We need a white seven-axis collaborative robot arm that stands on a bench and turns control knobs. Our customers supply test and handling stations to machine builders, who fit the arm into their own machines. We expect 1,000 a year. It must carry 5 kg at 610 mm from the shoulder, measured at the tool face, and 9 kg for short lifts. With a light load we want 180°/s at the first two joints and 225°/s at the others. It should return to a point within ±0.1 mm.

It has to hold on a 25 to 45 mm worktop without drilling and take up no more than 200 mm of bench edge. Some customers will bolt it to their machine from below instead, with four M6 on a 94 mm circle. Tools go on six M4 on a 49 mm circle and need power and data there. The first knob is 40 mm across, with a grip bar 12 mm thick and 15 mm high on an 8 mm skirt. It may stand 2 mm out of place and must turn 300° in one grip. Other knobs will follow. One person carries the whole thing, so keep it under 11 kg with bench fixing and tool. The supply is 24 V DC, 200 W on average. It must meet IP54, with no separate cabinet and no cables along the outside of the arm.

People work beside it without a fence, so it has to notice a touch and stay within the ISO/TS 15066 limits. The stop must work even if the software hangs, and a power cut mustn't drop the load. Customers want to change a dead joint themselves. We have turning, milling, sheet metal, welding, printing and board assembly in house, and suppliers for castings, forgings, mouldings, extrusions, stampings, gears, grinding and coating.

# The design

**What the level arm asks of each joint**

The worst case is the arm stretched out level. I divide the 610 mm into 256 mm from shoulder to elbow, 210 mm to the wrist and 144 mm to the tool face. Five kilograms is 49 N, so the load alone asks 49 × 0.610 = 30 N m at the shoulder, 49 × 0.354 = 17 at the elbow and 49 × 0.144 = 7 at the wrist. The arm's own weight adds an estimated 14, 5 and 1, which makes 44, 22 and 8 N m. With 9 kg it is 68, 36 and 14.

The axes alternate: J1 rolls, J2 pitches, and so on to J7, which rolls the tool. With the elbow or the wrist bent, the roll joints J3 and J5 can see the same levers as J4 and J6. J1 carries no gravity torque on a level bench. The payload's inertia there is 5 × 0.61² = 1.9 kg m², and 60 N m brings that alone to 180°/s in 0.1 s.

**A drive in every joint**

Belts from the base would keep the motors off the arm, but they can't follow roll joints that turn 178° each way. So each joint gets its own drive. Without a gear, the shoulder motor would have to give 44 N m itself, which is out of the question in an 82 mm shell. A planetary gear with 3 arcmin of backlash lets the tool face move 0.0009 × 610 = 0.5 mm, more than twice the 0.2 mm that ±0.1 mm allows. That leaves strain wave gears.

One module size for all seven would simplify spares. But the gear, motor, brake and bearings of a large module weigh 0.67 kg and those of a small one 0.25 kg, so three large ones from J5 on would add 1.2 kg far from the shoulder. I use three sizes:

- J1 and J2: 70 mm module, 100:1. The motor gives 0.86 × 100 × 0.75 = 64 N m and the gear is specified for 60, against 44.
- J3 and J4: 60 mm, 80:1. The motor gives 0.5 × 80 × 0.75 = 30 N m and the gear 30, against 22.
- J5 to J7: 50 mm, 80:1. The motor gives 0.17 × 80 × 0.75 = 10 N m and the gear 10, against 8.

Both ratios put the motor at 3,000 rpm at the joint speeds asked for. At 9 kg the loads stay below the gears' specified peaks of 107, 56 and 30 N m, but the motors run above their continuous torque. That is for short lifts only.

Each output turns on a single crossed roller bearing, which takes thrust, side load and tilt in 8 mm of length. At J1, 68 N m of tilt makes a couple of 68 / 0.048 = 1.4 kN across the 48 mm roller circle. The supplier has to confirm that load. The module's housings, covers, flanges and clamp discs are turned from 7075, because the housings and flanges carry small threads in thin walls. The rotor shaft is ground 42CrMo4.

A spring-applied brake on each motor shaft closes when power goes. Through the gears the brakes hold 1 × 100, 0.6 × 80 and 0.3 × 80, which is 100, 48 and 24 N m. That covers 9 kg at the tool face at full reach. Brakes of 0.2 N m would hold only 16 N m at the wrist, and a load whose centre sat (16 − 14) / 88 = 0.023 m further out would sink. With 0.3 N m it may sit (24 − 14) / 88 = 0.11 m out. At the pressure that gives J3 and J4 their 0.6 N m, the smaller friction disc gives 0.6 × (14.7³ − 8³) / (18.7³ − 11³) = 0.3 N m. The supplier has to confirm that springs and coil fit in the brake's 6 mm, or the small module must grow longer.

Two encoders read each joint, one on the motor and one on the output, so the arm knows its position at switch-on. J7 turns more than once, so the controller also stores which turn it is in. At 610 mm, 0.1 mm is 0.0094° of the shoulder, or almost 1° of its motor. The encoder can resolve that easily. Gear and structure will decide the repeatability.

**Links that let the joints fold**

A fork would hold each pitch joint from both sides. It would need a second cheek and bearing behind the driver board, some 84 mm from the output face. I carry each link on one side instead. Its disc bolts to the output, its neck stays outside the neighbour's barrel and then swings back to the middle, so successive axes still cross. The pitch joints get 130, 135 and 128° each way.

These shapes are hollow with walls of about 3 mm. Milling can't reach inside a neck without splitting the link. At 1,000 a year I choose gravity die casting in A356 with sand cores, aged to T6, machined at the seats and painted white. The upper arm's neck is about 26 × 60 mm with walls near 4.5 mm, a section modulus of about 5.5 cm³. J2's peak of 107 N m gives about 20 MPa there.

A module slides into its shell up to a shoulder. Eight radial screws hold it and two pins key it. J2's peak torque tilts the module in the base collar and puts up to 4 × 107 / (8 × 0.070) = 760 N on the most loaded M2.5 screw there. Silicone bands cover the screw heads, and moulded ABS caps close the access to the pitch joints' output screws.

**Wires through the middle**

A steel tube runs through each motor shaft and turns with the output, so the wires never touch the fast shaft. Power, CAN and a brake line go from driver to driver. The power cores shrink from AWG18 at the base to pairs of AWG30 at the tool. J7 is the hard one: 360° over 110 mm is 3,300° per metre. A long grommet lets the wires twist inside it too.

**The base, the stop and the bench**

The controller sits in the foot on a removable bottom cover, with the sockets on a rear panel. Either of two stop loops cuts both the motor bus and the brake line without the processor. The brake line is separate because a sinking arm feeds the bus. Lowering 5 kg at full speed returns about (44 × 3.14 + 22 × 3.93) × 0.75 = 170 W. Two 4.7 ohm resistors in parallel burn 28² / 2.35 = 330 W.

The arm stands on a 162 × 141 × 8 mm aluminium plate with a bought G-clamp on each side. Four countersunk M6 come up through the plate into the foot, so removing the plate leaves the bolt pattern that some customers want. The clamps open 60 mm, which leaves 52 mm for the worktop. Against tipping, they work hardest when the arm reaches back over the bench edge. On a plate as short behind the arm as in front, the pads would have only 26 and 28 mm of lever to the rear edge, and a hard stop at J2's peak would put (107 − 10) / 0.027 = 3.6 kN on the two together. So the plate reaches 25 mm further back, which gives them 51 and 53 mm. With 9 kg they share (68 − 14) / 0.052 = 1.0 kN, and at the hard stop (107 − 14) / 0.052 = 1.8 kN, since the weight's lever grows too. Twisting asks more. If J1 stops at its peak, the pads sit about 72 mm from its axis, and with an assumed friction of 0.2 the two must press with 107 / (0.2 × 0.072) = 7.4 kN. Whether they can has to be worked out before release; if not, the plate needs a high-friction underlay or stronger clamps.

The tool flange is 7075 with the six M4, a centring recess, a pin hole, a socket and two teach buttons. The knob tool is printed in resin, since each job has its own knob. Its two ribs stand 13 mm apart and flare to 19 mm at their tips.

**Building and mending it**

Modules are built and tested on their own. Assembly then goes outward from the base: plug in the module, slide it home, fit the screws, stretch on the band, add the next shell. The caps follow, and the controller closes the base. To change a joint, the customer first draws the next module out of its shell to reach the plug (at J7 the tool flange comes off instead), then frees the link on the output, peels the band, removes the screws and pulls the module. The joint's zero must then be set again.

**Against the brief**

- 5 kg at 610 mm: to be tested, since the gear ratings aren't proven. The calculated torques suffice with the load at the tool face. J6 has 2 N m left, so the full 5 kg may sit only 2 / 49 = 0.04 m further out.
- 9 kg short lifts: to be tested, above all for motor heating. Gears and brakes hold on paper with the load at the tool face.
- 180 and 225°/s with a light load: missed, since the speed cap described under touch is always on. A safety scanner that sees nobody in reach could lift it, but it needs two inputs more than the IO socket has. A socket with more pins and the inputs behind it have to be worked out. What the drives reach without the cap is to be tested. Under full load, J2 and J4 together would need 225 / 0.75 = 300 W, so the arm slows down.
- ±0.1 mm: to be tested.
- Mass: met, 9.2 kg of the 11 allowed, estimated with plate, clamps and tool.
- Worktop 25 to 45 mm: met, since 52 mm fits, and at 25 mm the 60 mm spindle still spans the 32 mm gap and the 16 mm jaw. Bench edge: met, about 163 mm of the 200 over plate and clamps. Clamp hold at rearward reach is to be tested, and hold against J1's twist isn't shown yet.
- M6 and M4 patterns: met, on circles of 94 and 49 mm. Tool power and data: met, with 24 V and RS485 at the flange socket.
- Knob: 300° in one grip is met, since J7 turns 360° each way. 2 mm out of place is to be tested: the skirt has 3 mm of room each way and the flare leads the bar in, but the ribs leave the bar only 0.5 mm a side, so the arm must shift onto the knob's axis before it turns.
- 24 V, 200 W average: to be tested over a work cycle.
- No cabinet, no outside cables: met.
- IP54: to be tested. Lip seals close the turning seams, O-rings the base and foam the caps. Sockets without a plug need sealing caps, which aren't in the model yet.
- Stop and power cut: built in as described, to be tested. The length of the wrist brakes is still to be confirmed.
- Touch and ISO/TS 15066: to be tested. Contact is sensed from motor current, and gear friction can hide a light touch. J2 alone can move the tool face at 3.14 × 0.61 = 1.9 m/s, so two processors on the controller, either of which can stop the arm, cap the speed at what measured contact forces allow. Those forces are still to be measured. Joints whose friction still hides too much need torque sensors, and room for them.
- Joint change by the customer: to be tested. It takes only screws, bands and plugs, but the next module has to be drawn out too.

The largest risk is the gear sets. Catalogue short-cup sets carry only about half these torques, so they are made to order and their ratings must be proven first. If they fall short, the modules must be lengthened for full-length cups, which adds weight. J7's wires have the least margin in twist and need a life test.

**What keeps the arm away from people for now**

Until the contact forces are measured and the speed cap is set by them, the arm may only run with nobody in reach. That holds up release, and so do the supplier's word on the wrist brakes, the proof of the gears and the clamps' hold against J1's twist. The model that follows has neither the scanner's inputs nor torque sensors.

design.py (build123d, millimetres) builds the pieces and their assembly, and ends with product, the parts list, where each made piece names the folder of its shop programs. Its other words: bodies: what moves as one, the first standing still; joins: how the copies of a body hold; joints: a tree, each at 0 in the pose drawn; couples: gears, screws, belts and cables; order: each copy with the way it comes from, and how far; show: about six seconds of the product at work; stands: false if it is held, hung or bolted down; mounted: what a wall, door or bench holds; carries: the load of its use; yearly: how many are made in a year; spec: the ratings, loads, sizes and flows of such a product; drives: what moves each axis; tools: tool points with their payload; unit: two parts of one bought reducer or screw; harnesses: wires and cables with their ends, holds and runs, cut to length. Part 1 of 3:

FILE: design.py
"""Seven-axis collaborative arm, 5 kg at 610 mm, on its bench plate with a knob tool."""
import math
from functools import cache

from build123d import *


# ---------------------------------------------------------------- axes
SHOULDER_HEIGHT, UPPER_ARM_LENGTH, FOREARM_LENGTH, HAND_LENGTH = 240.5, 256, 210, 144
POSE = (6, 48, 0, 103.5, 1.5, 28.5, 26)  # J1 to J7, from upright
TRAVEL = (178, 130, 178, 135, 178, 128, 360)  # each way from upright
SEAMS = (138, 16, 152, 16, 128, 13.5, 115.5)  # along each axis: from the foot, the middle plane or the pitch axis before

# ---------------------------------------------------------------- walls, fits and screws
WALL = 3  # of the castings
SEAM_GAP = 0.4
GROOVE, BAND_THICK, BAND_STRETCH, RIM_GAP = 1, 1.2, 0.7, 60
CORD, CORD_GROOVE, CORD_SQUEEZED = 1.5, 2, 1.2  # all O-rings
SEAM_REBATE, SEAM_ROOM, SEAM_LIP = 3, 1.6, 0.5  # a seam's lip seal: its rebate beyond the module, its height as fitted, and how far its lip is bent
RELIEF = 1.4  # in a turning shell, round the fixed cover and its screw heads
SLIP, BOND, PRESS, SEAT_OVER = 0.03, 0.04, 0.015, 0.01  # on diameter; the hubs on a rotor shaft are tight by the last two together
CENTRING = 0.01  # the play of the pilots that centre a gear set and a roller bearing
NIP = 0.12  # the gap that is left behind cover and clamp disc when they touch the roller bearing's rings; the case screws then spring the cover's rim down onto the housing
LEAD_IN = 0.3
PITCH = {2: 0.4, 2.5: 0.45, 3: 0.5, 4: 0.7, 5: 0.8, 6: 1}
CLEAR = {2: 2.2, 2.5: 2.7, 3: 3.2, 4: 4.3, 5: 5.3, 6: 6.6}
HEAD = {2: 3.8, 2.5: 4.5, 3: 5.5, 4: 7, 5: 8.5}  # ISO 4762
SUNK = 2.24  # ISO 10642: head to thread
SUNK_BELOW = 0.2
DOWEL, DOWEL_LENGTH, PIN_OVER = 3, 6, 0.01  # all pins are m6, driven into H7 holes with retaining compound
KEY_ANGLES, KEY_LENGTH, KEY_SUNK = (15, 212), 8, 0.5  # pins key each module to its shell and each roll output to its collar, in one position only
BOARD, CONTROLLER_THICK = 1.2, 1.6


class Sizes:
    def __init__(self, **sizes):
        self.__dict__.update(sizes)


class Module(Sizes):
    """One size of joint module. Its axis is Z, the shells' seam is at 0, and the output faces up."""

    def __init__(self, **sizes):
        super().__init__(**sizes)
        self.r = self.d / 2
        self.band_end = self.row + self.band / 2
        self.cover_top = self.flange_foot - 0.5 - self.m
        self.roller_top = self.cover_top - 2
        self.cover_foot = self.roller_top - 1
        self.housing_top = self.cover_foot - NIP
        self.roller_foot = self.roller_top - ROLLER_WIDTH
        self.hub_foot = self.roller_foot + self.plug
        self.plug_top = self.hub_foot - NIP
        self.cup_top = self.roller_foot - self.disc
        self.boss_foot = self.cup_top - self.boss_thick
        self.cup_foot = self.cup_top - self.cup
        self.case_top = self.cup_foot + SPLINE_PILOT
        self.housing_foot = self.case_top + self.teeth - 2
        self.wave_top = self.cup_foot + self.teeth - 1
        self.shaft_top = self.wave_top - INPUT_SEAL_WIDTH
        self.ball_top = self.cup_foot - 1 - WAVE_HIGH  # of the front bearing, which floats
        self.stack_top = self.ball_top - self.ball_width + 0.5
        self.stack_foot = self.stack_top - self.stack
        self.ball_foot = self.stack_foot - 1.5 - self.ball_width  # of the rear bearing, which locates the rotor
        self.back = self.ball_foot + 1
        self.case_foot = self.back + 1
        self.brake_foot = self.back - self.brake_thick
        self.shaft_foot = self.brake_foot - RING_GAP - DISH
        self.code = self.shaft_foot - RING_GAP - OUTPUT_RING[1]  # the encoder rings' face
        self.board = self.back - BRAKE_PLATE - self.standoff
        self.lead_r = self.stator / 2 - 3.5


# The modules' insides
ROLLER_WIDTH, SEAL_WIDTH, INPUT_SEAL_WIDTH, SPLINE_PILOT, PILOT, BRAKE_PLATE, STUD, STUD_THREAD = 8, 4, 3, 2.5, 1, 1.5, 6, 4.5
PIN_ANGLES, PIN_IN_CASE = (112.5, 292.5), 2  # two pins through each of the gear's splines
PIN_SLOT_OVER, PIN_SLOT_TRAVEL = 0.06, 0.2  # the splines' radial slots: their width over the pin's size, H7, and their length over their width
WAVE_HIGH, WAVE_FREE = 1, 1.7  # the washer that preloads the rotor's bearings with 31 N, in the small module with 14 N
OUTPUT_RING, OUTPUT_READER, TUBE_STEP = (29, 1.1), 22.5, 0.4  # the iC-MU's nonius ring of 32 and 31 pole pairs, the circle midway between its tracks, and its seat
MOTOR_RING, DISH, DISH_HUB, RING_GAP = (30, 35), 0.5, 1.6, 0.3  # 20 poles, like the rotor, on a steel dish that screens both readers from the brake
STANDOFF_ANGLES, BUTTON_HEAD = (30, 150, 270), (3.5, 1.3)
LEAD_PITCH, LEAD_SLOT, BRAKE_LEAD_ANGLE, BRAKE_LEAD_PITCH = 4, (12, 4.4), -145, 2.5
BUS_NOTCH, BUS_NOTCH_ANGLE = 9, 28  # in the driver's rim, where the bus comes up from the neck
GROMMET_WALL, GROMMET_LIP, GROMMET_HIGH, GROMMET_GRIP = 1.5, 0.8, 1.6, 0.3  # it holds the bus on the axis, in the driver's hole
TOOL_BUNDLE, GROMMET_SLEEVE = 2.1, 13  # J7's thinner bus, and the height of the sleeve grommet that holds it
TOOL_OUTLET, TOOL_OUTLET_ANGLE = 14.5, -58  # the mouth of the small driver's second outlet, which J7 uses
LARGE = Module(name="Large", shell=82, d=70, row=7, band=7, rim_m=2.5, rim_length=10, m=3, case_length=35, count=8, pcd=64, pin=3, pin_length=12,
               flange_foot=3.5, face=10.5, link_m=4, link_length=10, link_pcd=38, roller_bore=40, roller=56, hub=45, seal=52, disc=2, plug=3,
               gear=20, ratio=100, cup=19, pitch_d=50.8, teeth=7.5, pilot=53, boss=32, boss_thick=3, spigot=16, cup_m=5, cup_length=16, cup_pcd=24,
               shaft=15, ball=24, ball_width=5, ball_name=6802, wave=(2, 0.3), tube=10, stator=60, air=43, stack=18, rotor_bore=33, winding=3,
               brake=54, brake_thick=8, standoff=10, motor_nm=0.86, brake_nm=1, rated=60, peak=107, speed=180,
               inlet=(-1, 15), outlet=20, pad_r=26.5, bundle=3.5, tie=20, bus_amps=8, motor_amps=11.5)
MEDIUM = Module(name="Medium", shell=70, d=60, row=6, band=7, rim_m=2.5, rim_length=8, m=2.5, case_length=30, count=8, pcd=55, pin=2.5, pin_length=12,
                flange_foot=3, face=9, link_m=3, link_length=8, link_pcd=32, roller_bore=34, roller=50, hub=40, seal=47, disc=2, plug=3,
                gear=17, ratio=80, cup=15, pitch_d=43.2, teeth=6.5, pilot=46, boss=27, boss_thick=2.5, spigot=14, cup_m=4, cup_length=14, cup_pcd=20.5,
                shaft=15, ball=24, ball_width=5, ball_name=6802, wave=(2, 0.3), tube=10, stator=50, air=35, stack=17, rotor_bore=26, winding=3,
                brake=47, brake_thick=7, standoff=9, motor_nm=0.5, brake_nm=0.6, rated=30, peak=56, speed=225,
                inlet=(-0.8, 15), outlet=15.5, pad_r=21.5, bundle=3, tie=11, bus_amps=5, motor_amps=6.7)
SMALL = Module(name="Small", shell=58, d=50, row=6, band=6, rim_m=2, rim_length=6, m=2, case_length=25, count=8, pcd=46, pin=2, pin_length=10,
               flange_foot=3.5, face=8.5, link_m=3, link_length=8, link_pcd=23, roller_bore=25, roller=41, hub=30, seal=37, disc=1.5, plug=2,
               gear=14, ratio=80, cup=11, pitch_d=35.6, teeth=6, pilot=38, boss=23, boss_thick=2, spigot=11, cup_m=3, cup_length=10, cup_pcd=17,
               shaft=12, ball=18, ball_width=4, ball_name=6701, wave=(1.3, 0.2), tube=8, stator=42, air=28, stack=10, rotor_bore=20, winding=2,
               brake=39, brake_thick=6, standoff=8, motor_nm=0.17, brake_nm=0.3, rated=10, peak=30, speed=225,
               inlet=(2, 12.4), outlet=13.5, pad_r=21.2, bundle=2.5, tie=11, bus_amps=2.5, motor_amps=2.5)
MODULES = (LARGE, LARGE, MEDIUM, MEDIUM, SMALL, SMALL, SMALL)


class Link(Sizes):
    """A casting between a pitch joint and a roll joint. Its drum lies about X and opens toward +X; its collar is at the foot of Z.
    front, back and side give the neck's outlines: where each leaves the collar's circle, and the (z, value) that it runs to."""

    def __init__(self, pitch, roll, **sizes):
        super().__init__(**sizes)
        self.drum, self.collar = MODULES[pitch - 1], MODULES[roll - 1]
        self.r, self.R = self.drum.shell / 2, self.collar.shell / 2
        self.offset = roll > pitch
        self.seam = -SEAMS[pitch - 1] if self.offset else SEAMS[pitch - 1]
        self.lip = self.seam if self.offset else self.seam - self.drum.band_end
        self.mouth = self.lip + 6 * self.offset
        self.foot = self.collar.band_end - self.length
        self.front = [(self.front[0], self.R), self.front[1]]
        self.back = [(self.back[0], -self.R), (self.back[1], -self.depth)]
        self.side = [(self.side[0], self.R), *self.side[1:]]
        self.clock = POSE[roll - 1] + self.turn if self.offset else 0  # of the module in its collar
        self.dowel_turn = -(POSE[pitch - 1] % (360 / self.drum.count))  # of the output screws' circle
        self.lead = 4 if self.offset else 2.5


SHOULDER = Link(2, 1, length=SHOULDER_HEIGHT - SEAMS[0], depth=73.5, dome=5, edge=(8, 16), blend=18,  # its back
                front=(-86, (-50, -4)), back=(-87, -5), side=(-88, (-54, 28), (0, 38)))
ELBOW = Link(4, 3, length=UPPER_ARM_LENGTH - SEAMS[2], depth=68, dome=5.5, edge=(6, 11), blend=18,
             front=(-88, (-45, -3)), back=(-82, 0), side=(-90, (-50, 22), (0, 32)))
WRIST = Link(6, 5, length=FOREARM_LENGTH - SEAMS[4], depth=54.5, dome=7, edge=(8, 15), blend=14,
             front=(-71, (-39, -3)), back=(-73, -12), side=(-72, (-39, 23), (0, 27)))
# cap: its ends along Z, half width and taper; seat: the plane that it lies on; well: the room over the output screws;
# hub: the radius to which the disc is solid; stout: what the neck's wall has over the others. The last four
UPPER_ARM = Link(2, 3, length=SEAMS[2], depth=46, dome=6, edge=(13, 13), blend=20, front=(-88, (-44, -18)), back=(-100, -12), side=(-91, (-52, 30), (0, 38)),
                 overhang=-SEAM_GAP, cap=(33, -38, 34, 0.12), seat=36, web=4, well=47, cap_r=28, cap_angles=(0, 120, -120), turn=-45, hub=45, stout=1.5)
FOREARM = Link(4, 5, length=SEAMS[4], depth=45, dome=7, edge=(15, 15), blend=16, front=(-72, (-37, -18)), back=(-84, -8), side=(-76, (-42, 24), (0, 31)),
               overhang=-SEAM_GAP, cap=(30, -32, 29, 0.07), seat=33, web=3, well=40, cap_r=24.5, cap_angles=(0, 132, -132), turn=0, hub=37, stout=0.5)
HAND = Link(6, 7, length=SEAMS[6], depth=39, dome=5, edge=(13, 13), blend=12, front=(-64, (-31, -15.5)), back=(-62, -5), side=(-63, (-34, 19), (0, 24)),
            overhang=2.5, cap=(24.5, -25.5, 24.5, 0.02), seat=30.5, web=3, well=31, cap_r=19, cap_angles=(0, 120, -120), turn=-45, hub=30, stout=0)
CAP_WALL, CAP_GAP, CAP_DRAFT, CAP_M, CAP_SCREW, CAP_BOSS = 2, 1, 1.5, 2, 6, 7.5
CAP_SEAL, CAP_SEAL_HIGH = 1.5, 2  # foam tape round the skirt, squeezed into the gap
CAP_WASHER, CAP_WASHER_SQUEEZED = (2, 4, 0.5), 0.4  # seals under each cap screw
CABLE_HOLE, CABLE_CHANNEL, LEDGE_HOLE = 14, 14, 4.5
CLIP_STRAP, CLIP_ASIDE, CLIP_BEYOND = 0.7, 2.8, 5  # the bus is clipped in the channel, beyond the well
BRACKET_WIDE, BRACKET_THICK, BRACKET_OFF, BRACKET_TIP, BRACKET_SCREW = 8, 1, 2, 4, 6  # the bus is tied to it over a roll output

# ---------------------------------------------------------------- base
PLATE, PLATE_REAR, PLATE_CORNER, PLATE_EDGE = (162, 141, 8), 83, 12, 0.4  # it reaches further back than forward, for the clamps' lever
FOOT_D, FOOT_HIGH, FOOT_PCD, FOOT_M, FOOT_SCREW = 107, 10, 94, 6, 16
FLARE = ((52.2, 21), (49, 33), (45.2, 45), (42.8, 58))  # radius, height
COLUMN_FROM, COLUMN_DRAFT = 80, 0.5  # the draft, on the radius
FLUTE, FLUTE_FLARE, FLUTE_BLEND = 9, 12, 3  # the recesses over the foot's screws
FOOT_RING, FOOT_OPENING, FOOT_RECESS, COVER_PLAY, COVER_RING = 9.5, 71, 2.8, 0.3, 73
COVER, COVER_THICK, COVER_PCD, COVER_M, COVER_SCREW = (82, 82, 29), 2.5, 84, 2.5, 6
BOSS_WIDE, BOSS_HIGH, BOSS_FACE = 51, 72, 54
PANEL, PANEL_CORNER, PANEL_Z, WINDOW = (49, 62, 3), 4, 38, (41, 50, 10)
PANEL_SCREWS, PANEL_M, PANEL_SCREW, PANEL_RING_OFF = (41, 54), 2.5, 6, 1.8
CONTROLLER_D, CONTROLLER_PCD, CONTROLLER_M, CONTROLLER_SCREW = 70, 61, 3, 5
CLINCH_D, CLINCH_LENGTH, CLINCH_THREAD = 4.2, 12, 4
RESISTOR, RESISTOR_HOLE, RESISTOR_AT, RESISTOR_STUD = (20.7, 15.8, 5), 5.3, (11.6, 8.2), (3, 10)  # the chopper's two, in TO-247 cases on the cover
LEG, LEG_PITCH, LEG_REACH, LEG_HOLE = (0.7, 1.5), 10.16, 18, 1.9  # their legs are bent up into the controller
CLAMP_THROAT, CLAMP_OPENING, CLAMP_WEB, CLAMP_ARCH, CLAMP_PAD = 62, 60, 16, 10, 5
CLAMPS = ((63, 30, -9), (-68, 32, -5))  # x, y and turn of each pad
WORKTOP, SPINDLE = 38, 60  # the worktop's thickness and the clamps' spindles under it


class Fitting(Sizes):
    """A round socket or button: collar (across, high), nose (across, high), thread (d, pitch), and its length behind the collar."""


# On the rear panel, at x and z, with the four coupling nuts in the corners, where fingers reach them
POWER_SOCKET = Fitting(collar=(19, 2), nose=(16, 8), thread=(16, 1), behind=10, at=(11.5, 25))
POWER_BUTTON = Fitting(collar=(14, 1.5), nose=None, thread=(12, 0.75), behind=12, at=(13.5, 42.5))
IO_SOCKET = Fitting(collar=(15, 2), nose=(12, 9), thread=(12, 1), behind=9, at=(-13, 55.5))
NETWORK_SOCKET = Fitting(collar=(15, 2), nose=(12, 9), thread=(12, 1), behind=9, at=(-13, 20.5))
USB_SOCKET = Fitting(collar=(11, 2), nose=(8, 7), thread=(8, 0.5), behind=8, at=(0, 39))
AERIAL_SOCKET = Fitting(collar=(9, 2), nose=(6.3, 9), thread=(6, 0.75), behind=6, at=(14, 57.5))
PLUG_D, PLUG_LENGTH, GLAND_LENGTH, SUPPLY_CABLE = 18, 32, 12, 8
STOP_PLUG_D, STOP_PLUG_LENGTH, STOP_CABLE = 14.5, 42, 4.8

# ---------------------------------------------------------------- flange and tool
FLANGE_D, TOOL_PCD, TOOL_M, TOOL_COUNT, TOOL_SCREW = 57, 49, 4, 6, 12  # the tool face: 6 x M4 on 49
TOOL_PILOT, TOOL_PIN, TOOL_PIN_ANGLE, TOOL_PLAY = (25, 2.5), (4, 8), 30, 0.1  # a recess and a pin hole, both H7, place the tool
SPIGOT_PLAY, CRUSH_RIB = 0.4, 1.2  # the tool's printed spigot centres on six ribs, which the recess shaves to size
FLANGE_FACE = HAND_LENGTH - SEAMS[6]
FLANGE_ROOM, FLANGE_LEDGE, TOOL_THREAD, TOOL_BOARD_THREAD = 41, 23, 5.4, 3.4
FITTING_Z, FITTING_SEAT, BUTTON_ANGLE = 17, 27.3, 70
TOOL_BUTTON = Fitting(collar=(12, 1.2), nose=None, thread=(8, 0.5), behind=9)
TOOL_SOCKET = Fitting(collar=(10.5, 2), nose=(8, 8), thread=(7, 0.5), behind=9)
TOOL_BOARD_D, TOOL_BOARD_PCD, TOOL_BOARD_ANGLES = 40, 34, (35, 145, 215, 325)
FLANGE_CLIP_ANGLE = 112.5
TOOL_DISC, TOOL_STEM, TOOL_HEAD, TOOL_HEAD_FROM, TOOL_LENGTH = (56, 6), 32, 52, 52, 80
TOOL_SHOULDER, TOOL_BLEND = 4, 5.5
TOOL_WALL, KNOB_SKIRT, KNOB_GRIP = 3, 8, 13  # the tool is a shell, and two ribs take the knob's grip bar between them
RIB, RIB_FLARE, RIB_ANGLE, MOUTH_CHAMFER = 4, 3, 30, 1.2  # they lead in a knob that stands aside or askew
WASHER, SPRING_WASHER = (4.3, 8, 0.8), (4.1, 7.6, 0.9)

UP, DOWN = (Align.CENTER, Align.CENTER, Align.MIN), (Align.CENTER, Align.CENTER, Align.MAX)
FLIP = Rot(180, 0, 0)
REAR = Rot(0, 0, BUS_NOTCH_ANGLE)  # rear cover, brake and driver are turned so that the notch faces the neck


# ---------------------------------------------------------------- features that many pieces share
def broken(outline):
    """An outline of (r, z) or (r, z, chamfer) corners, with its chamfers drawn out."""
    points = []
    for before, corner, after in zip([outline[-1], *outline], outline, [*outline[1:], outline[0]]):
        if len(corner) == 2:
            points.append(corner)
        else:
            points += [tuple(c + (o - c) * corner[2] / math.dist(corner[:2], other[:2]) for c, o in zip(corner[:2], other)) for other in (before, after)]
    return points


def half_section(outline):
    return Plane.XZ * Face(Wire.make_polygon(broken(outline)))


def turned(outline):
    return Solid.revolve(half_section(outline), 360, Axis.Z)


def ring(bore, outside, foot, top, edge=0):
    return [corner + ((edge,) if edge else ()) for corner in ((bore / 2, top), (outside / 2, top), (outside / 2, foot), (bore / 2, foot))]


def spaced(count, start=0.0):
    return [(k + start) * 360 / count for k in range(count)]


def on_circle(d, angles, z=0, down=False):
    """Places on a bolt circle, their Z pointing out of the face."""
    return [Rot(0, 0, a) * Pos(d / 2, 0, z) * Rot(180 * down, 0, 0) for a in angles]


def on_rim(r, angles, z):
    return [Rot(0, 0, a) * Pos(r, 0, z) * Rot(0, 90, 0) for a in angles]


def rim_angles(j):
    """They leave a gap toward a housing's neck, so that a straight driver passes it."""
    return [RIM_GAP / 2 + k * (360 - RIM_GAP) / (j.count - 1) for k in range(j.count)]


def rim_places(j, side):
    """Heads of the radial screws under a band: side -1 holds the module, side 1 its output."""
    return on_rim(j.shell / 2 - GROOVE - SUNK_BELOW, rim_angles(j), side * j.row)


def drilled(places, d, depth):
    with Locations(*places):
        Cylinder(d / 2, depth, align=DOWN, mode=Mode.SUBTRACT)


def tapped(places, m, depth):
    """Blind threads, with the tap drill two pitches deeper."""
    drilled(places, m, depth)
    drilled(places, m - PITCH[m], depth + 2 * PITCH[m])


def reamed(places, d, depth):
    """Pin holes, with the drill a little deeper."""
    drilled(places, d, depth)
    drilled(places, round(d, 1) - 0.2, depth + 0.7)


def key_places(j):
    """The keys lie along the module's outside, two thirds of them in its bearing housing."""
    return on_circle(j.d - 2 * KEY_SUNK, KEY_ANGLES, j.housing_top)


def keyways(at, j):
    drilled([at * place for place in key_places(j)], DOWEL + SLIP, KEY_LENGTH + 0.5)


def collar_pin_places(j, down=False):
    return on_circle(j.pcd - 1, KEY_ANGLES, j.face, down)


def sunk_hole(m, depth, above=0):
    """A countersunk clearance hole below its screw's head."""
    head, hole = SUNK * m / 2, CLEAR[m] / 2
    return turned([(0, above), (head + above, above), (hole, hole - head), (hole, -depth), (0, -depth)])


# ---------------------------------------------------------------- sculpted link bodies
def eased(keys, z):
    """A side line through keys (z, value), joined by S-curves."""
    return keys[0][1] + sum((q - p) * (1 - math.cos(math.pi * min(max((z - a) / (b - a), 0), 1))) / 2 for (a, p), (b, q) in zip(keys, keys[1:]))


def off_barrel(s, x, y, z):
    """A drum about X with a domed end, whose edge radius grows toward the neck."""
    rho, edge = math.hypot(y, z), eased([(-s.r, s.edge[1]), (s.r / 2, s.edge[0])], z)
    a, b = rho - s.r + edge, s.dome * (rho / s.r) ** 2 - s.depth + edge - x
    return math.hypot(max(a, 0), max(b, 0)) + min(max(a, b), 0) - edge


def off_neck(s, x, y, z):
    """Ellipses along Z between the front, back and side lines."""
    front, back, top = eased(s.front, z), eased(s.back, z), s.back[-1][0]
    return math.hypot((2 * x - front - back) / (front - back), y / eased(s.side, z), max(z - top, 0) / (0.8 * s.r - top)) - 1


def slope(off, s, p, step=0.02):
    """How far p lies outside a surface, and that surface's normal."""
    here = off(s, *p)
    rise = [(off(s, *(v + step * (i == k) for i, v in enumerate(p))) - here) / step for k in range(3)]
    steep = math.hypot(*rise) + 1e-9
    return here / steep, [v / steep for v in rise]


def off_skin(s, *p):
    """Barrel and neck, with a rolling fillet between them that runs out at the barrel's lip."""
    (a, na), (b, nb) = slope(off_barrel, s, p), slope(off_neck, s, p)
    reach = s.blend * math.tanh(max(s.lip - p[0], 0) / s.blend) * (1 - max(sum(u * v for u, v in zip(na, nb)), 0)) + 1e-6
    return min(a, b) - max(reach - abs(a - b), 0) ** 2 / 4 / reach


def side_line(s, way, start, step=0.1):
    """The front (way = 1) or back outline in the middle plane, from the collar (0) to the mouth (1)."""
    points = [Vector(way * s.R, 0, start)]
    while points[-1].X < s.mouth or points[-1].Z < -s.r - 1:
        off, n = slope(off_skin, s, tuple(points[-1]))
        points.append(points[-1] - Vector(n[0], 0, n[2]) * off + Vector(-n[2], 0, n[0]) * way * step)
    points[-1] = Vector(s.mouth, 0, -way * s.r)
    return lambda t: points[round(t * (len(points) - 1))]


@cache
def sections(s, count=34, around=20):
    """Half rows of points that fan from the round collar to the barrel's round mouth."""
    def reach(centre, way):
        far = next(k for k in range(4, 99) if off_skin(s, *(centre + way * k)) > 0)
        for k in range(1, 12):
            far += (-1 if off_skin(s, *(centre + way * far)) > 0 else 1) / 2 ** k
        return far

    start = min(s.front[0][0], s.back[0][0], s.side[0][0])
    plain = round((start - s.foot) / 7)
    start = start if plain else s.foot
    front, back = side_line(s, 1, start), side_line(s, -1, start)
    chords = [(Vector(s.R, 0, z), Vector(-s.R, 0, z)) for z in (s.foot + (start - s.foot) * k / plain for k in range(plain))]
    chords += [(front(0.2 * t + 0.8 * (1 - (1 - t) ** s.lead)), back(t)) for t in (k / count for k in range(count + 1))]
    rows = []
    for a, b in chords:
        centre = (a + b) / 2
        across = Vector(0, reach(centre, Vector(0, 1, 0)), 0)
        ways = [((a - centre) * math.cos(t) + across * math.sin(t)).normalized() for t in (math.pi * k / around for k in range(around + 1))]
        rows.append([centre + way * reach(centre, way) for way in ways])
    return rows


@cache
def sculpted(s, wall=0.0, stout=0.0):
    """A link's outer body as one loft; with a wall, the room inside it, which stout narrows along the neck."""
    rows = sections(s)
    normal = lambda i, p: Vector(p.X, p.Y, 0) if i == 0 else Vector(0, p.Y, p.Z) if i == len(rows) - 1 else Vector(*slope(off_skin, s, tuple(p))[1])
    rows = [[p - normal(i, p).normalized() * wall for p in row] for i, row in enumerate(rows)]
    if stout:
        swell = [(s.front[0][0] + 10, 0), (s.front[1][0] - 15, stout)]
        rows = [[p - (p - (row[0] + row[-1]) / 2).normalized() * eased(swell, p.Z) for p in row] for row in rows]
    for pull in (0.5, -0.5) * 2:  # fairing, which keeps the size
        rows[1:-1] = [[q + ((p + r) / 2 - q) * pull for p, q, r in zip(*three)] for three in zip(rows, rows[1:], rows[2:])]
    wires = []
    for row in rows:
        loop = row + [Vector(p.X, -p.Y, p.Z) for p in row[-2:0:-1]]
        loop = loop[-7:] + loop[:-7]  # the surface closes away from the parting line
        wires.append(Wire([Edge.make_spline(loop, periodic=True, parameters=list(range(len(loop) + 1)))]))
    return Solid.make_loft(wires)


def drum_at(s):
    """The pitch module's frame in a link."""
    return Pos(s.seam, 0, 0) * Rot(0, -90 if s.offset else 90, 0)


def collar_at(s):
    """The roll module's frame in a link."""
    return Pos(0, 0, -s.length) * Rot(0, 180 * s.offset, 0)


def output_at(s):
    """The frame of the output that carries a link."""
    return drum_at(s) * Rot(0, 0, s.dowel_turn) if s.offset else collar_at(s)


def held_at(s):
    """The frame of the module that a link houses."""
    return (collar_at(s) if s.offset else drum_at(s)) * Rot(0, 0, s.clock)


def socket_outlines(j, end=-SEAM_GAP):
    """The collar that holds a module: its outside with the band's groove, its thickening inside the shell, and its bore.
    The shoulder lies where the bearing cover's rim, which is drawn free, stands once it is screwed down."""
    out, groove, inner = j.shell / 2, j.shell / 2 - GROOVE, -j.band_end - 2
    outside = [(0, end), (out, end, LEAD_IN), (out, j.band - j.band_end), (groove, j.band - j.band_end), (groove, inner), (0, inner)]
    filler = [(0, 0), (out - 2, 0), (out - 2, inner - 4), (j.r - 1, inner), (0, inner)]
    rebate, floor = j.r + SEAM_REBATE, end + SEAM_GAP - SEAM_ROOM
    bore = [(0, end), (rebate, end), (rebate, floor), (j.r + 1.1, floor), (j.r + 1.1, j.housing_top), (j.r, j.housing_top), (j.r, inner - 4), (0, inner - 4)]
    return outside, filler, bore


def sleeve_outlines(j):
    """The collar that sits on a roll joint's output; its ledge covers the flange's notches."""
    out, groove, ledge = j.shell / 2, j.shell / 2 - GROOVE, j.r - 2.5 * j.m
    outside = [(0, 0), (out, 0, LEAD_IN), (out, j.band_end - j.band), (groove, j.band_end - j.band), (groove, j.band_end + 1), (0, j.band_end + 1)]
    filler = [(0, 0), (out - 2, 0), (out - 2, j.face + 5), (ledge - 1, j.face + WALL), (0, j.face + WALL)]
    bore = [(0, 0), (j.r + RELIEF, 0), (j.r + RELIEF, j.flange_foot), (j.r, j.flange_foot, LEAD_IN), (j.r, j.face), (ledge, j.face), (ledge, j.face + 4), (0, j.face + 4)]
    return outside, filler, bore


def housing_room(s):
    return sculpted(s, WALL).cut(drum_at(s) * turned(socket_outlines(s.drum)[1]), collar_at(s) * turned(sleeve_outlines(s.collar)[1]))


def make_pitch_housing(s):
    """Shoulder, elbow or wrist: sits on a roll output and holds a pitch module."""
    skin, room = sculpted(s), housing_room(s)
    ends = ((drum_at(s), socket_outlines(s.drum)), (collar_at(s), sleeve_outlines(s.collar)))
    with BuildPart() as housing:
        add(skin)
        add([at * turned(outlines[0]) for at, outlines in ends])
        add([at * turned(outlines[2]) for at, outlines in ends], mode=Mode.SUBTRACT)
        add(room, mode=Mode.SUBTRACT)
        add([at * place * sunk_hole(j.rim_m, 6, SUNK_BELOW + 0.1) for at, j, side in ((held_at(s), s.drum, -1), (collar_at(s), s.collar, 1)) for place in rim_places(j, side)], mode=Mode.SUBTRACT)
        keyways(held_at(s), s.drum)
        reamed([collar_at(s) * place for place in collar_pin_places(s.collar, True)], s.collar.pin + SLIP, LEDGE_HOLE)
    return housing.part


def cap_at(s):
    """The cap's seat in an offset link: Z points outward, X away from the neck."""
    return Pos(-s.seat, 0, 0) * Rot(0, -90, 0)


def egg(s, less=0.0, z=0.0):
    """The cap's outline, narrower toward the neck."""
    far, near, half, taper = s.cap
    turns = [math.radians(a) for a in spaced(24, 0.5)]
    points = [((far + near) / 2 + ((far - near) / 2 - less) * math.cos(t), (half * (1 + taper * math.cos(t)) - less) * math.sin(t), z) for t in turns]
    return Wire([Edge.make_spline([Vector(p) for p in points], periodic=True, parameters=list(range(25)))])


def egg_prism(s, less=0.0, draft=0.0, foot=0.0, top=15):
    return Solid.make_loft([egg(s, less + z * math.tan(math.radians(draft)), z) for z in (foot, top)], ruled=True)


def link_room(s):
    """The hollow of neck and barrel, and the cable channel that leads there from the well."""
    j = s.drum
    hub = turned([(0, -10), (s.hub, -10), (s.hub, s.depth), (0, s.depth)]).cut(Pos(-s.hub - 5, -CABLE_CHANNEL / 2, j.face + s.web) * Solid.make_box(s.r, CABLE_CHANNEL, 20))
    room = sculpted(s, WALL, s.stout).cut(drum_at(s) * hub, collar_at(s) * turned(socket_outlines(s.collar)[1]))
    return room.solids().sort_by(SortBy.VOLUME)[-1]


def clip_at(s):
    """The cable clip's screw, on the channel's floor."""
    return drum_at(s) * Pos(-s.well / 2 - CLIP_BEYOND, -CLIP_ASIDE, s.drum.face + s.web)


def make_offset_link(s):
    """Upper arm, forearm or hand: its disc is screwed to a pitch output, and its collar holds a roll module."""
    j, skin, room = s.drum, sculpted(s), link_room(s)
    outside, _, bore = socket_outlines(s.collar, s.overhang)
    floor = j.face + s.web
    seat = [(0, -7), (s.r + 1, -7), (s.r + 1, 0), (j.r + RELIEF, 0), (j.r + RELIEF, j.flange_foot), (j.r, j.flange_foot, LEAD_IN), (j.r, j.face),
            (CABLE_HOLE / 2, j.face), (CABLE_HOLE / 2, floor, 1), (s.well / 2, floor), (s.well / 2, 40), (0, 40)]
    with BuildPart() as link:
        add(skin)
        add(collar_at(s) * turned(outside))
        add([collar_at(s) * turned(bore), drum_at(s) * turned(seat)], mode=Mode.SUBTRACT)
        add(cap_at(s) * egg_prism(s), mode=Mode.SUBTRACT)
        add(room, mode=Mode.SUBTRACT)
        add([held_at(s) * place * sunk_hole(s.collar.rim_m, 6, SUNK_BELOW + 0.1) for place in rim_places(s.collar, -1)], mode=Mode.SUBTRACT)
        keyways(held_at(s), s.collar)
        drilled([output_at(s) * p for p in on_circle(j.link_pcd, spaced(j.count, 0.5), floor)], CLEAR[j.link_m], s.web)
        drilled([output_at(s) * p for p in on_circle(j.link_pcd, [0], floor)], DOWEL + SLIP, s.web)
        drilled([clip_at(s)], 2, s.web)
        tapped([cap_at(s) * p for p in on_circle(2 * s.cap_r, s.cap_angles)], CAP_M, 5)
    return link.part


def cap_bodies(s):
    """A cap's outside, its hollow, and the screws' counterbores and holes."""
    home, lean = cap_at(s).inverse(), math.tan(math.radians(CAP_DRAFT))
    places = on_circle(2 * s.cap_r, s.cap_angles)
    outside = (home * sculpted(s)) & egg_prism(s, CAP_GAP, CAP_DRAFT)
    boss = extrude(Pos(5, 0, -1) * SlotCenterToCenter(10, CAP_BOSS), 16, taper=-CAP_DRAFT)  # runs out into the wall
    hollow = ((home * sculpted(s, CAP_WALL)) & egg_prism(s, CAP_GAP + CAP_WALL, CAP_DRAFT, -0.5)).cut(*[p * boss for p in places])
    head, hole = HEAD[CAP_M] / 2 + 0.2, CLEAR[CAP_M] / 2 + 0.1
    sink = turned([(0, 0), (hole, 0), (hole, CAP_WALL), (head, CAP_WALL), (head + 13 * lean, 15), (0, 15)])
    return outside, hollow, [p * sink for p in places]


def make_cap(s):
    outside, hollow, sinks = cap_bodies(s)
    with BuildPart() as cap:
        add(outside)
        add(hollow, mode=Mode.SUBTRACT)
        add(sinks, mode=Mode.SUBTRACT)
    return cap.part


def make_cap_seal(s):
    """Follows the link's surface. It is drawn at its free thickness, into the cap."""
    skin, sleeve = cap_at(s).inverse() * sculpted(s), egg_prism(s) - egg_prism(s, CAP_SEAL, CAP_DRAFT)
    with BuildPart() as seal:
        add(sleeve)
        add(Pos(0, 0, -0.1) * skin, mode=Mode.INTERSECT)
        add(Pos(0, 0, -0.1 - CAP_SEAL_HIGH) * skin, mode=Mode.SUBTRACT)
    return seal.part


def band_outline(j):
    """Its bore is as moulded; it is stretched into its groove."""
    groove, half = j.shell / 2 - GROOVE, j.band / 2 - 0.05
    inner = groove - BAND_STRETCH
    return [(inner, half), (groove + BAND_THICK, half, 0.3), (groove + BAND_THICK, -half, 0.3), (inner, -half)]


def make_band(j):
    with BuildPart() as band:
        revolve(half_section(band_outline(j)))
    return band.part


# ---------------------------------------------------------------- base
def bell(less, foot, top):
    """The flared column, or with less the room inside it."""
    rim, column = FOOT_D / 2 - less, LARGE.shell / 2 - less
    with BuildPart() as body:
        with BuildSketch(Plane.XZ):
            with BuildLine():
                Polyline((column + COLUMN_DRAFT, COLUMN_FROM), (column, top), (0, top), (0, foot), (rim, foot), (rim - 0.02 * (FOOT_HIGH - foot), FOOT_HIGH))
                Spline((rim - 0.02 * (FOOT_HIGH - foot), FOOT_HIGH), *[(r - less, z) for r, z in FLARE], (column + COLUMN_DRAFT, COLUMN_FROM), tangents=((-0.03, 1), (-0.02, 1)))
            make_face()
        revolve(axis=Axis.Z)
    return body.part


def flutes(more, foot):
    """The four recesses over the foot's screws, or with more the walls behind them."""
    r, flare = FLUTE / 2 + more, math.radians(FLUTE_FLARE)
    apex = FOOT_PCD / 2 - r / math.sin(flare)
    mouth = (FOOT_D / 2 + 1 - apex) * math.tan(flare)
    with BuildSketch() as vee:
        Polygon((apex, 0), (FOOT_D / 2 + 1, -mouth), (FOOT_D / 2 + 1, mouth), align=None)
        fillet(vee.vertices().sort_by(Axis.X)[0], r)
    with BuildPart() as flute:
        with BuildSketch(Plane.XY.offset(foot)):
            with PolarLocations(0, 4, 45):
                add(vee.sketch)
        extrude(amount=COLUMN_FROM - 6 - foot, taper=-0.6)
    return flute.part


def panel_boss(less, foot, stock=0):
    with BuildPart() as boss:
        with BuildSketch(Plane.XY.offset(foot)):
            Rectangle(BOSS_WIDE + 2 - 2 * less, BOSS_FACE + stock - 2 * less, align=(Align.CENTER, Align.MIN))
        with BuildSketch(Plane.XY.offset(BOSS_HIGH - less)):
            Rectangle(BOSS_WIDE - 1 - 2 * less, BOSS_FACE + stock / 3 - 2 * less, align=(Align.CENTER, Align.MIN))
        loft()
        fillet(boss.edges().filter_by(Axis.Y).group_by(Axis.Z)[-1], 6 - less)
    return boss.part


def base_body(stock=0):
    column, recesses, boss = bell(0, 0, SEAMS[0] - LARGE.band_end), flutes(0, FOOT_HIGH), panel_boss(0, 0, stock)
    with BuildPart() as body:
        add(column)
        add(recesses, mode=Mode.SUBTRACT)
        fillet(body.edges().filter_by(GeomType.BSPLINE).filter_by(lambda e: FOOT_HIGH + 1 < e.bounding_box().max.Z < COLUMN_FROM - 1), FLUTE_BLEND)
        add(boss)
    return body.part


def base_room():
    room = bell(WALL + 0.2, FOOT_RING, SEAMS[0] - LARGE.band_end) + panel_boss(WALL + 0.5, FOOT_RING)
    return room - flutes(WALL, 0) - Pos(0, 0, SEAMS[0]) * turned(socket_outlines(LARGE)[1])


BASE_TURN, COLUMN_TOP = Rot(0, 0, -POSE[0]), Pos(0, 0, SEAMS[0]) * Rot(0, 0, POSE[0])
PANEL_AT = Pos(0, BOSS_FACE, PANEL_Z) * Rot(-90, 0, 0)  # Z points rearward, Y down
COVER_TURN = Rot(0, 0, 45)  # its flats face the foot's screws
COVER_THREAD, PANEL_THREAD = COVER_SCREW - COVER_THICK + 0.7, PANEL_SCREW - PANEL[2] + 0.7


def widened(outline, by):
    """A rounded rectangle (width, height, corner) with so much more all round."""
    return outline[0] + 2 * by, outline[1] + 2 * by, outline[2] + by


def panel_screw_places(z=0):
    return [Pos(x * PANEL_SCREWS[0] / 2, y * PANEL_SCREWS[1] / 2, z) for x in (-1, 1) for y in (-1, 1)]


def on_panel(fitting):
    return Pos(fitting.at[0], PANEL_Z - fitting.at[1], PANEL[2])


def make_base():
    body, room, top = base_body(), base_room(), COLUMN_TOP
    outside, _, bore = socket_outlines(LARGE)
    groove = ring(COVER_RING + CORD - CORD_GROOVE, COVER_RING + CORD + CORD_GROOVE, 0, FOOT_RECESS + CORD_SQUEEZED)
    with BuildPart() as base:
        add(body)
        add(top * turned(outside))
        add([top * turned(bore), turned(groove)], mode=Mode.SUBTRACT)
        Cylinder(FOOT_OPENING / 2, FOOT_RING + 1, align=UP, mode=Mode.SUBTRACT)
        with BuildSketch(Plane(COVER_TURN)):
            RectangleRounded(*widened(COVER, COVER_PLAY))
        extrude(amount=FOOT_RECESS, mode=Mode.SUBTRACT)
        add(room, mode=Mode.SUBTRACT)
        with BuildSketch(Plane(PANEL_AT)):
            RectangleRounded(*WINDOW)
        extrude(amount=-8, mode=Mode.SUBTRACT)
        with BuildSketch(Plane(PANEL_AT)):
            RectangleRounded(*widened(WINDOW, PANEL_RING_OFF + CORD_GROOVE / 2))
            RectangleRounded(*widened(WINDOW, PANEL_RING_OFF - CORD_GROOVE / 2), mode=Mode.SUBTRACT)
        extrude(amount=-CORD_SQUEEZED, mode=Mode.SUBTRACT)
        add([top * place * sunk_hole(LARGE.rim_m, 6, SUNK_BELOW + 0.1) for place in rim_places(LARGE, -1)], mode=Mode.SUBTRACT)
        keyways(top, LARGE)
        drilled(on_circle(FOOT_PCD, spaced(4, 0.5), down=True), FOOT_M, FOOT_HIGH)
        tapped([COVER_TURN * p for p in cover_screw_places(FOOT_RECESS)], COVER_M, COVER_THREAD)
        tapped([PANEL_AT * p for p in panel_screw_places()], PANEL_M, PANEL_THREAD)
    return base.part


PANEL_FITTINGS = (POWER_SOCKET, POWER_BUTTON, IO_SOCKET, NETWORK_SOCKET, USB_SOCKET, AERIAL_SOCKET)


def make_connector_panel():
    with BuildPart() as panel:
        with BuildSketch():
            RectangleRounded(*PANEL[:2], PANEL_CORNER)
        extrude(amount=PANEL[2])
        drilled(panel_screw_places(PANEL[2]), CLEAR[PANEL_M], PANEL[2])
        for fitting in PANEL_FITTINGS:
            drilled([on_panel(fitting)], fitting.thread[0], PANEL[2])
    return panel.part


def make_panel_ring():
    path = RectangleRounded(*widened(WINDOW, PANEL_RING_OFF)).wire()
    with BuildPart() as o_ring:
        with BuildSketch(Plane(path @ 0, z_dir=path % 0)):
            Circle(CORD / 2)
        sweep(path=path)
    return o_ring.part


def cover_screw_places(z=0):
    return on_circle(COVER_PCD, spaced(4, 0.5), z, True)


def resistor_places():
    """Their studs, in the controller's frame."""
    return [Pos(RESISTOR_AT[0], side * RESISTOR_AT[1]) for side in (-1, 1)]


def make_bottom_cover():
    with BuildPart() as cover:
        with BuildSketch():
            RectangleRounded(*COVER)
        extrude(amount=COVER_THICK)
        add([p * sunk_hole(COVER_M, COVER_THICK) for p in cover_screw_places()], mode=Mode.SUBTRACT)
        drilled(on_circle(CONTROLLER_PCD, spaced(4), COVER_THICK), CLINCH_D, COVER_THICK)
        drilled([COVER_TURN.inverse() * place * FLIP for place in resistor_places()], RESISTOR_STUD[0], COVER_THICK)
    return cover.part


def make_bench_plate():
    with BuildPart() as plate:
        with Locations((0, PLATE_REAR, 0)):
            Box(*PLATE, align=(Align.CENTER, Align.MAX, Align.MIN))
        chamfer(plate.edges().filter_by(Axis.Z), PLATE_CORNER)
        chamfer(plate.edges().group_by(Axis.Z)[-1], PLATE_EDGE)
        add([BASE_TURN * p * sunk_hole(FOOT_M, PLATE[2], SUNK_BELOW) for p in on_circle(FOOT_PCD, spaced(4, 0.5), SUNK_BELOW, True)], mode=Mode.SUBTRACT)
    return plate.part


# ---------------------------------------------------------------- flange and tool
def tool_flange_outline():
    j, start = SMALL, HAND.overhang + SEAM_GAP
    return [(0, FLANGE_FACE), (FLANGE_D / 2, FLANGE_FACE, 0.5), (FLANGE_D / 2, j.band_end), (j.shell / 2 - GROOVE, j.band_end), (j.shell / 2 - GROOVE, start, LEAD_IN),
            (j.r, start, LEAD_IN), (j.r, j.face), (FLANGE_ROOM / 2, j.face, LEAD_IN), (FLANGE_ROOM / 2, FLANGE_LEDGE),
            (TOOL_BOARD_PCD / 2 - 2.5, FLANGE_LEDGE), (TOOL_BOARD_PCD / 2 - 2.5, FLANGE_LEDGE + 1), (0, FLANGE_LEDGE + 1)]


FLANGE_FITTINGS = ((TOOL_SOCKET, 0), (TOOL_BUTTON, BUTTON_ANGLE), (TOOL_BUTTON, -BUTTON_ANGLE))


def make_tool_flange():
    pilot, floor = TOOL_PILOT[0] / 2, FLANGE_FACE - TOOL_PILOT[1]
    with BuildPart() as flange:
        revolve(half_section(tool_flange_outline()))
        for fitting, angle in FLANGE_FITTINGS:
            drilled(on_rim(FLANGE_D / 2, [angle], FITTING_Z), fitting.collar[0] + 0.5, FLANGE_D / 2 - FITTING_SEAT)
            drilled(on_rim(FITTING_SEAT, [angle], FITTING_Z), fitting.thread[0], fitting.behind)
        add([place * sunk_hole(SMALL.rim_m, 4, SUNK_BELOW + 0.1) for place in rim_places(SMALL, 1)], mode=Mode.SUBTRACT)
        tapped(on_circle(TOOL_PCD, spaced(TOOL_COUNT), FLANGE_FACE), TOOL_M, TOOL_THREAD)
        add(turned([(0, FLANGE_FACE), (pilot + LEAD_IN, FLANGE_FACE), (pilot, FLANGE_FACE - LEAD_IN), (pilot, floor), (0, floor)]), mode=Mode.SUBTRACT)
        reamed(collar_pin_places(SMALL, True), SMALL.pin + SLIP, LEDGE_HOLE)
        reamed(on_circle(TOOL_PCD, [TOOL_PIN_ANGLE], FLANGE_FACE), TOOL_PIN[0], TOOL_PIN[1] / 2)
        tapped(on_circle(TOOL_BOARD_PCD, TOOL_BOARD_ANGLES, FLANGE_LEDGE, True), 2, TOOL_BOARD_THREAD)
    return flange.part


TOOL_PIN_AT, TOOL_PIN_HOLE = on_circle(TOOL_PCD, [TOOL_PIN_ANGLE + POSE[6]], down=True)[0], (TOOL_PIN[0] + TOOL_PLAY, TOOL_PIN[1] / 2 + 0.3)  # in the tool, drilled to size

def make_knob_tool():
    """Printed to suit the knob of each job."""
    floor, crest, grip, hollow = TOOL_HEAD_FROM + TOOL_WALL, TOOL_LENGTH - KNOB_SKIRT, KNOB_GRIP / 2, TOOL_PILOT[0] - 2 * TOOL_WALL
    with BuildPart() as tool:
        with BuildSketch(Plane.XY.offset(TOOL_HEAD_FROM)):
            RectangleRounded(TOOL_HEAD, TOOL_HEAD, 6)
        extrude(amount=TOOL_LENGTH - TOOL_HEAD_FROM)
        fillet(tool.edges().group_by(Axis.Z)[0], TOOL_SHOULDER)
        fillet(tool.edges().group_by(Axis.Z)[-1], 1.5)
        with BuildSketch():
            RectangleRounded(TOOL_STEM, TOOL_STEM, 4)
        extrude(amount=TOOL_HEAD_FROM)
        fillet([e for e in tool.edges().filter_by_position(Axis.Z, TOOL_HEAD_FROM - 0.01, TOOL_HEAD_FROM + 0.01) if max(abs(e.center().X), abs(e.center().Y)) < TOOL_STEM / 2 + 1], TOOL_BLEND)
        Cylinder(TOOL_DISC[0] / 2, TOOL_DISC[1], align=UP)
        revolve(half_section(ring(hollow - 2, TOOL_PILOT[0] - SPIGOT_PLAY, LEAD_IN - TOOL_PILOT[1], 1, LEAD_IN)))
        with PolarLocations((TOOL_PILOT[0] - CRUSH_RIB) / 2, TOOL_COUNT):
            Cylinder(CRUSH_RIB / 2, TOOL_PILOT[1] - 3 * LEAD_IN, align=DOWN)
        drilled([Pos(0, 0, TOOL_DISC[1])], hollow, TOOL_DISC[1] + TOOL_PILOT[1])
        drilled(on_circle(TOOL_PCD, [a + POSE[6] for a in spaced(TOOL_COUNT)], TOOL_DISC[1]), 4.5, TOOL_DISC[1])
        drilled([TOOL_PIN_AT], *TOOL_PIN_HOLE)
        with BuildSketch(Plane.XY.offset(floor)):
            RectangleRounded(TOOL_HEAD - 2 * TOOL_WALL, TOOL_HEAD - 2 * TOOL_WALL, 3)
        extrude(amount=TOOL_LENGTH, mode=Mode.SUBTRACT)
        chamfer(tool.faces().sort_by(Axis.Z)[-1].inner_wires()[0].edges(), MOUTH_CHAMFER)
        with BuildSketch(Plane.XY.offset(TOOL_WALL)):
            RectangleRounded(TOOL_STEM - 2 * TOOL_WALL, TOOL_STEM - 2 * TOOL_WALL, 2)
        extrude(amount=TOOL_LENGTH, mode=Mode.SUBTRACT)
        with BuildSketch(Plane.YZ):
            Polygon((grip, floor), (grip + RIB, floor), (grip + RIB, crest), (grip + RIB_FLARE, crest), (grip, crest - RIB_FLARE / math.tan(math.radians(RIB_ANGLE))), align=None)
            mirror(about=Plane.YZ)
        extrude(amount=(TOOL_HEAD - TOOL_WALL) / 2, both=True)
    return tool.part


# ---------------------------------------------------------------- joint modules, made pieces
# Outlines of turned pieces run from the top face's inner corner outward, down the outside and back up the bore.
def bearing_housing_outline(j):
    r = j.r - SLIP / 2
    return [(j.roller / 2, j.housing_top, LEAD_IN), (r, j.housing_top, LEAD_IN), (r, j.housing_foot, LEAD_IN), (j.pilot / 2, j.housing_foot, LEAD_IN),
            (j.pilot / 2, j.roller_foot), (j.roller / 2, j.roller_foot)]


def spline_pin_places(j, z, down=False):
    return on_circle((j.d + j.pilot) / 2, PIN_ANGLES, z, down)


def cup_pin_places(j, z, down=False):
    return on_circle(j.boss - j.pin - 2, PIN_ANGLES, z, down)


def spline_pin_depth(j):
    return j.case_top - PIN_IN_CASE + j.pin_length - j.housing_foot


def cup_pin_depth(j):
    return j.boss_foot + j.pin_length - j.hub_foot


def make_bearing_housing(j):
    with BuildPart() as housing:
        revolve(half_section(bearing_housing_outline(j)))
        drilled(on_circle(j.pcd, spaced(j.count), j.housing_top), CLEAR[j.m], j.housing_top - j.housing_foot)
        drilled(on_rim(j.r, rim_angles(j), -j.row), j.rim_m, j.r - j.roller / 2 + 0.5)
        drilled(key_places(j), DOWEL, KEY_LENGTH)
        reamed(spline_pin_places(j, j.housing_foot, True), j.pin, spline_pin_depth(j))
    return housing.part


def bearing_cover_outline(j):
    """Presses the roller bearing's outer ring, carries the seal, and stops the module in its shell."""
    top, boss = j.roller_top + SEAL_WIDTH, j.seal / 2 + 1.4
    return [(j.seal / 2, top, LEAD_IN), (boss, top, LEAD_IN), (boss, j.cover_top), (j.r + 1, j.cover_top, LEAD_IN), (j.r + 1, j.cover_foot),
            (j.roller / 2 + 0.05, j.cover_foot, LEAD_IN), (j.roller / 2 + 0.05, j.roller_top), (j.seal / 2, j.roller_top)]


def make_bearing_cover(j):
    with BuildPart() as cover:
        revolve(half_section(bearing_cover_outline(j)))
        drilled(on_circle(j.pcd, spaced(j.count), j.cover_top), CLEAR[j.m], j.cover_top - j.cover_foot)
    return cover.part


def output_flange_outline(j):
    r, seat, spigot, foot = j.r - SLIP / 2, (j.roller_bore - CENTRING) / 2, (j.spigot - CENTRING) / 2, j.boss_foot + 0.2
    bore = (j.tube - PRESS - SEAT_OVER) / 2
    return [(j.tube / 2 - 1, j.face, 1.5), (r, j.face, 0.5), (r, j.flange_foot, LEAD_IN), (j.hub / 2, j.flange_foot), (j.hub / 2, j.roller_top, LEAD_IN), (seat, j.roller_top),
            (seat, j.hub_foot, LEAD_IN), (spigot, j.hub_foot), (spigot, foot, LEAD_IN), (bore, foot, LEAD_IN), (bore, 0), (j.tube / 2 - 1, 0)]


def link_thread(j):
    return j.link_length - 2


def cup_thread(j):
    return j.cup_length - j.boss_thick - j.disc - j.plug + 2 * PITCH[j.cup_m]


def notch_width(j):
    return HEAD[j.m] + 0.7


def make_output_flange(j):
    with BuildPart() as flange:
        revolve(half_section(output_flange_outline(j)))
        with BuildSketch(Plane.XY.offset(j.flange_foot)):  # the case screws and their key pass through these notches
            with PolarLocations(j.pcd / 2 + 3, j.count):
                SlotCenterToCenter(6, notch_width(j))
        extrude(amount=j.face, mode=Mode.SUBTRACT)
        tapped(on_rim(j.r, rim_angles(j), j.row), j.rim_m, j.rim_length * 0.7)
        tapped(on_circle(j.link_pcd, spaced(j.count, 0.5), j.face), j.link_m, link_thread(j))
        reamed(on_circle(j.link_pcd, [0], j.face), DOWEL, DOWEL_LENGTH / 2)
        reamed(collar_pin_places(j), j.pin, DOWEL_LENGTH / 2)
        reamed(cup_pin_places(j, j.hub_foot, True), j.pin, cup_pin_depth(j))
        tapped(on_circle(j.cup_pcd, spaced(j.count), j.hub_foot, True), j.cup_m, cup_thread(j))
    return flange.part


def clamp_disc_outline(j):
    """Its thick middle enters the roller bearing's bore, so that only a short lip carries the tilting moment."""
    plug, bore = j.roller_bore / 2 - 0.1, (j.spigot + SLIP) / 2
    return [(bore, j.plug_top, LEAD_IN), (plug, j.plug_top, LEAD_IN), (plug, j.roller_foot), (j.hub / 2, j.roller_foot), (j.hub / 2, j.cup_top, LEAD_IN), (bore, j.cup_top)]


def make_clamp_disc(j):
    with BuildPart() as disc:
        revolve(half_section(clamp_disc_outline(j)))
        drilled(on_circle(j.cup_pcd, spaced(j.count), j.plug_top), CLEAR[j.cup_m], j.disc + j.plug)
        drilled(cup_pin_places(j, j.plug_top), j.pin + SLIP, j.disc + j.plug)
    return disc.part


def motor_case_outline(j):
    """The front bearing slides in its hub against the wave washer."""
    r, seat, room, hub, floor, lip = j.r - 0.15, (j.stator + BOND) / 2, j.stator / 2 - 1, j.ball / 2 + 2, j.cup_foot - 2, j.ball / 2 - j.wave[0]
    return [(j.pilot / 2, j.case_top, LEAD_IN), (r, j.case_top, LEAD_IN), (r, j.case_foot, LEAD_IN), (seat, j.case_foot, LEAD_IN), (seat, j.stack_top), (room, j.stack_top),
            (room, floor), (hub, floor), (hub, j.stack_top + 0.5), (j.ball / 2, j.stack_top + 0.5, LEAD_IN), (j.ball / 2, j.ball_top + WAVE_HIGH),
            (lip, j.ball_top + WAVE_HIGH), (lip, j.cup_foot - 0.2), (j.pilot / 2, j.cup_foot - 0.2)]


def case_thread(j):
    return j.case_length - j.cover_top + j.case_top + 1.5 * PITCH[j.m]


def make_motor_case(j):
    with BuildPart() as case:
        revolve(half_section(motor_case_outline(j)))
        tapped(on_circle(j.pcd, spaced(j.count), j.case_top), j.m, case_thread(j))
        tapped([REAR * p for p in on_circle(j.pcd, STANDOFF_ANGLES, j.case_foot, True)], 2, STUD_THREAD)
        drilled(spline_pin_places(j, j.case_top), j.pin + 0.1, PIN_IN_CASE + 0.5)
    return case.part


def rear_cover_outline(j):
    """The rear bearing's outer ring is shut in between its lip and the brake, which it centres; so it takes the gear's thrust both ways."""
    r, pilot, hub, top, lip = j.r - 0.15, j.stator / 2, j.ball / 2 + 2, j.stack_foot - 0.5, j.ball / 2 - 1
    return [(lip, top), (hub, top, LEAD_IN), (hub, j.case_foot + PILOT), (pilot, j.case_foot + PILOT, LEAD_IN), (pilot, j.case_foot), (r, j.case_foot),
            (r, j.back, LEAD_IN), (j.ball / 2, j.back, LEAD_IN), (j.ball / 2, j.ball_foot + j.ball_width), (lip, j.ball_foot + j.ball_width)]


def make_rear_cover(j):
    with BuildPart() as cover:
        revolve(half_section(rear_cover_outline(j)))
        drilled(on_circle(j.pcd, STANDOFF_ANGLES, j.case_foot), CLEAR[2], 2)
        with BuildSketch(Plane.XY.offset(j.back)):
            with Locations((-j.lead_r, 0)):
                SlotOverall(*LEAD_SLOT, rotation=90)
        extrude(amount=3, mode=Mode.SUBTRACT)
    return cover.part


def rotor_shaft_outline(j):
    bore, seat, collar, drum = j.tube / 2 + 0.5, (j.shaft + SEAT_OVER) / 2, j.shaft / 2 + 1, (j.rotor_bore - BOND) / 2
    front, rear = j.ball_top - j.ball_width, j.ball_foot + j.ball_width
    return [(bore, j.shaft_top), (seat, j.shaft_top, LEAD_IN), (seat, front), (collar, front), (collar, front - 0.5), (drum, front - 0.5, LEAD_IN),
            (drum, j.stack_foot + 1), (drum + 1, j.stack_foot + 1), (drum + 1, j.stack_foot), (collar, j.stack_foot), (collar, rear),
            (seat, rear), (seat, j.shaft_foot, LEAD_IN), (bore, j.shaft_foot)]


def make_rotor_shaft(j):
    with BuildPart() as shaft:
        revolve(half_section(rotor_shaft_outline(j)))
    return shaft.part


def cable_tube_outline(j):
    """It is pressed into the output flange, and the output encoder's ring lies against its shoulder."""
    r, bore, shoulder = j.tube / 2, j.tube / 2 - 1, j.code + OUTPUT_RING[1]
    return [(bore, 0, LEAD_IN), (r, 0, LEAD_IN), (r, shoulder, 0.1), (r - TUBE_STEP, shoulder), (r - TUBE_STEP, j.code, 0.1), (bore, j.code, LEAD_IN)]


def make_cable_tube(j):
    with BuildPart() as tube:
        revolve(half_section(cable_tube_outline(j)))
    return tube.part


def make_cable_bracket(j):
    """Its foot lies along X on the output face, its leg beside the axis."""
    t, wide, high, end = BRACKET_THICK, BRACKET_WIDE, j.tie + BRACKET_TIP, j.link_pcd / 2 + 1.5 * j.link_m
    with BuildPart() as bracket:
        with BuildSketch(Plane.XZ) as side:
            Polygon((BRACKET_OFF, 0), (end, 0), (end, t), (BRACKET_OFF + t, t), (BRACKET_OFF + t, high), (BRACKET_OFF, high), align=None)
            fillet(side.vertices().sort_by_distance((BRACKET_OFF + t, t))[0], t)
            fillet(side.vertices().sort_by_distance((BRACKET_OFF, 0))[0], 2 * t)
        extrude(amount=wide / 2, both=True)
        drilled([Pos(j.link_pcd / 2, 0, t)], CLEAR[j.link_m], t)
        with Locations(*[(BRACKET_OFF, y, j.tie) for y in (-wide / 2, wide / 2)]):
            Box(4 * t, 4, 3, mode=Mode.SUBTRACT)  # waist for the tie
    return bracket.part


def make_driver_board(j):
    """Bare board; its three screws stand in notches of the rim."""
    with BuildPart() as board:
        with BuildSketch():
            Circle(j.pcd / 2 + 1.5)
            Circle(j.bundle / 2 + GROMMET_WALL, mode=Mode.SUBTRACT)
            with Locations(*on_circle(j.pcd + 6, [-a for a in STANDOFF_ANGLES])):
                SlotCenterToCenter(6, CLEAR[2], mode=Mode.SUBTRACT)
            with Locations(*on_circle(j.d, [BUS_NOTCH_ANGLE])):
                Circle(BUS_NOTCH / 2, mode=Mode.SUBTRACT)
        extrude(amount=BOARD)
    return board.part


def make_controller_board():
    with BuildPart() as board:
        Cylinder(CONTROLLER_D / 2, CONTROLLER_THICK, align=UP)
        drilled(on_circle(CONTROLLER_PCD, spaced(4, 0.5), CONTROLLER_THICK), CLEAR[CONTROLLER_M], CONTROLLER_THICK)
        drilled([place * Pos(LEG_REACH, side * LEG_PITCH / 2, CONTROLLER_THICK) for place in resistor_places() for side in (-1, 1)], LEG_HOLE, CONTROLLER_THICK)
    return board.part
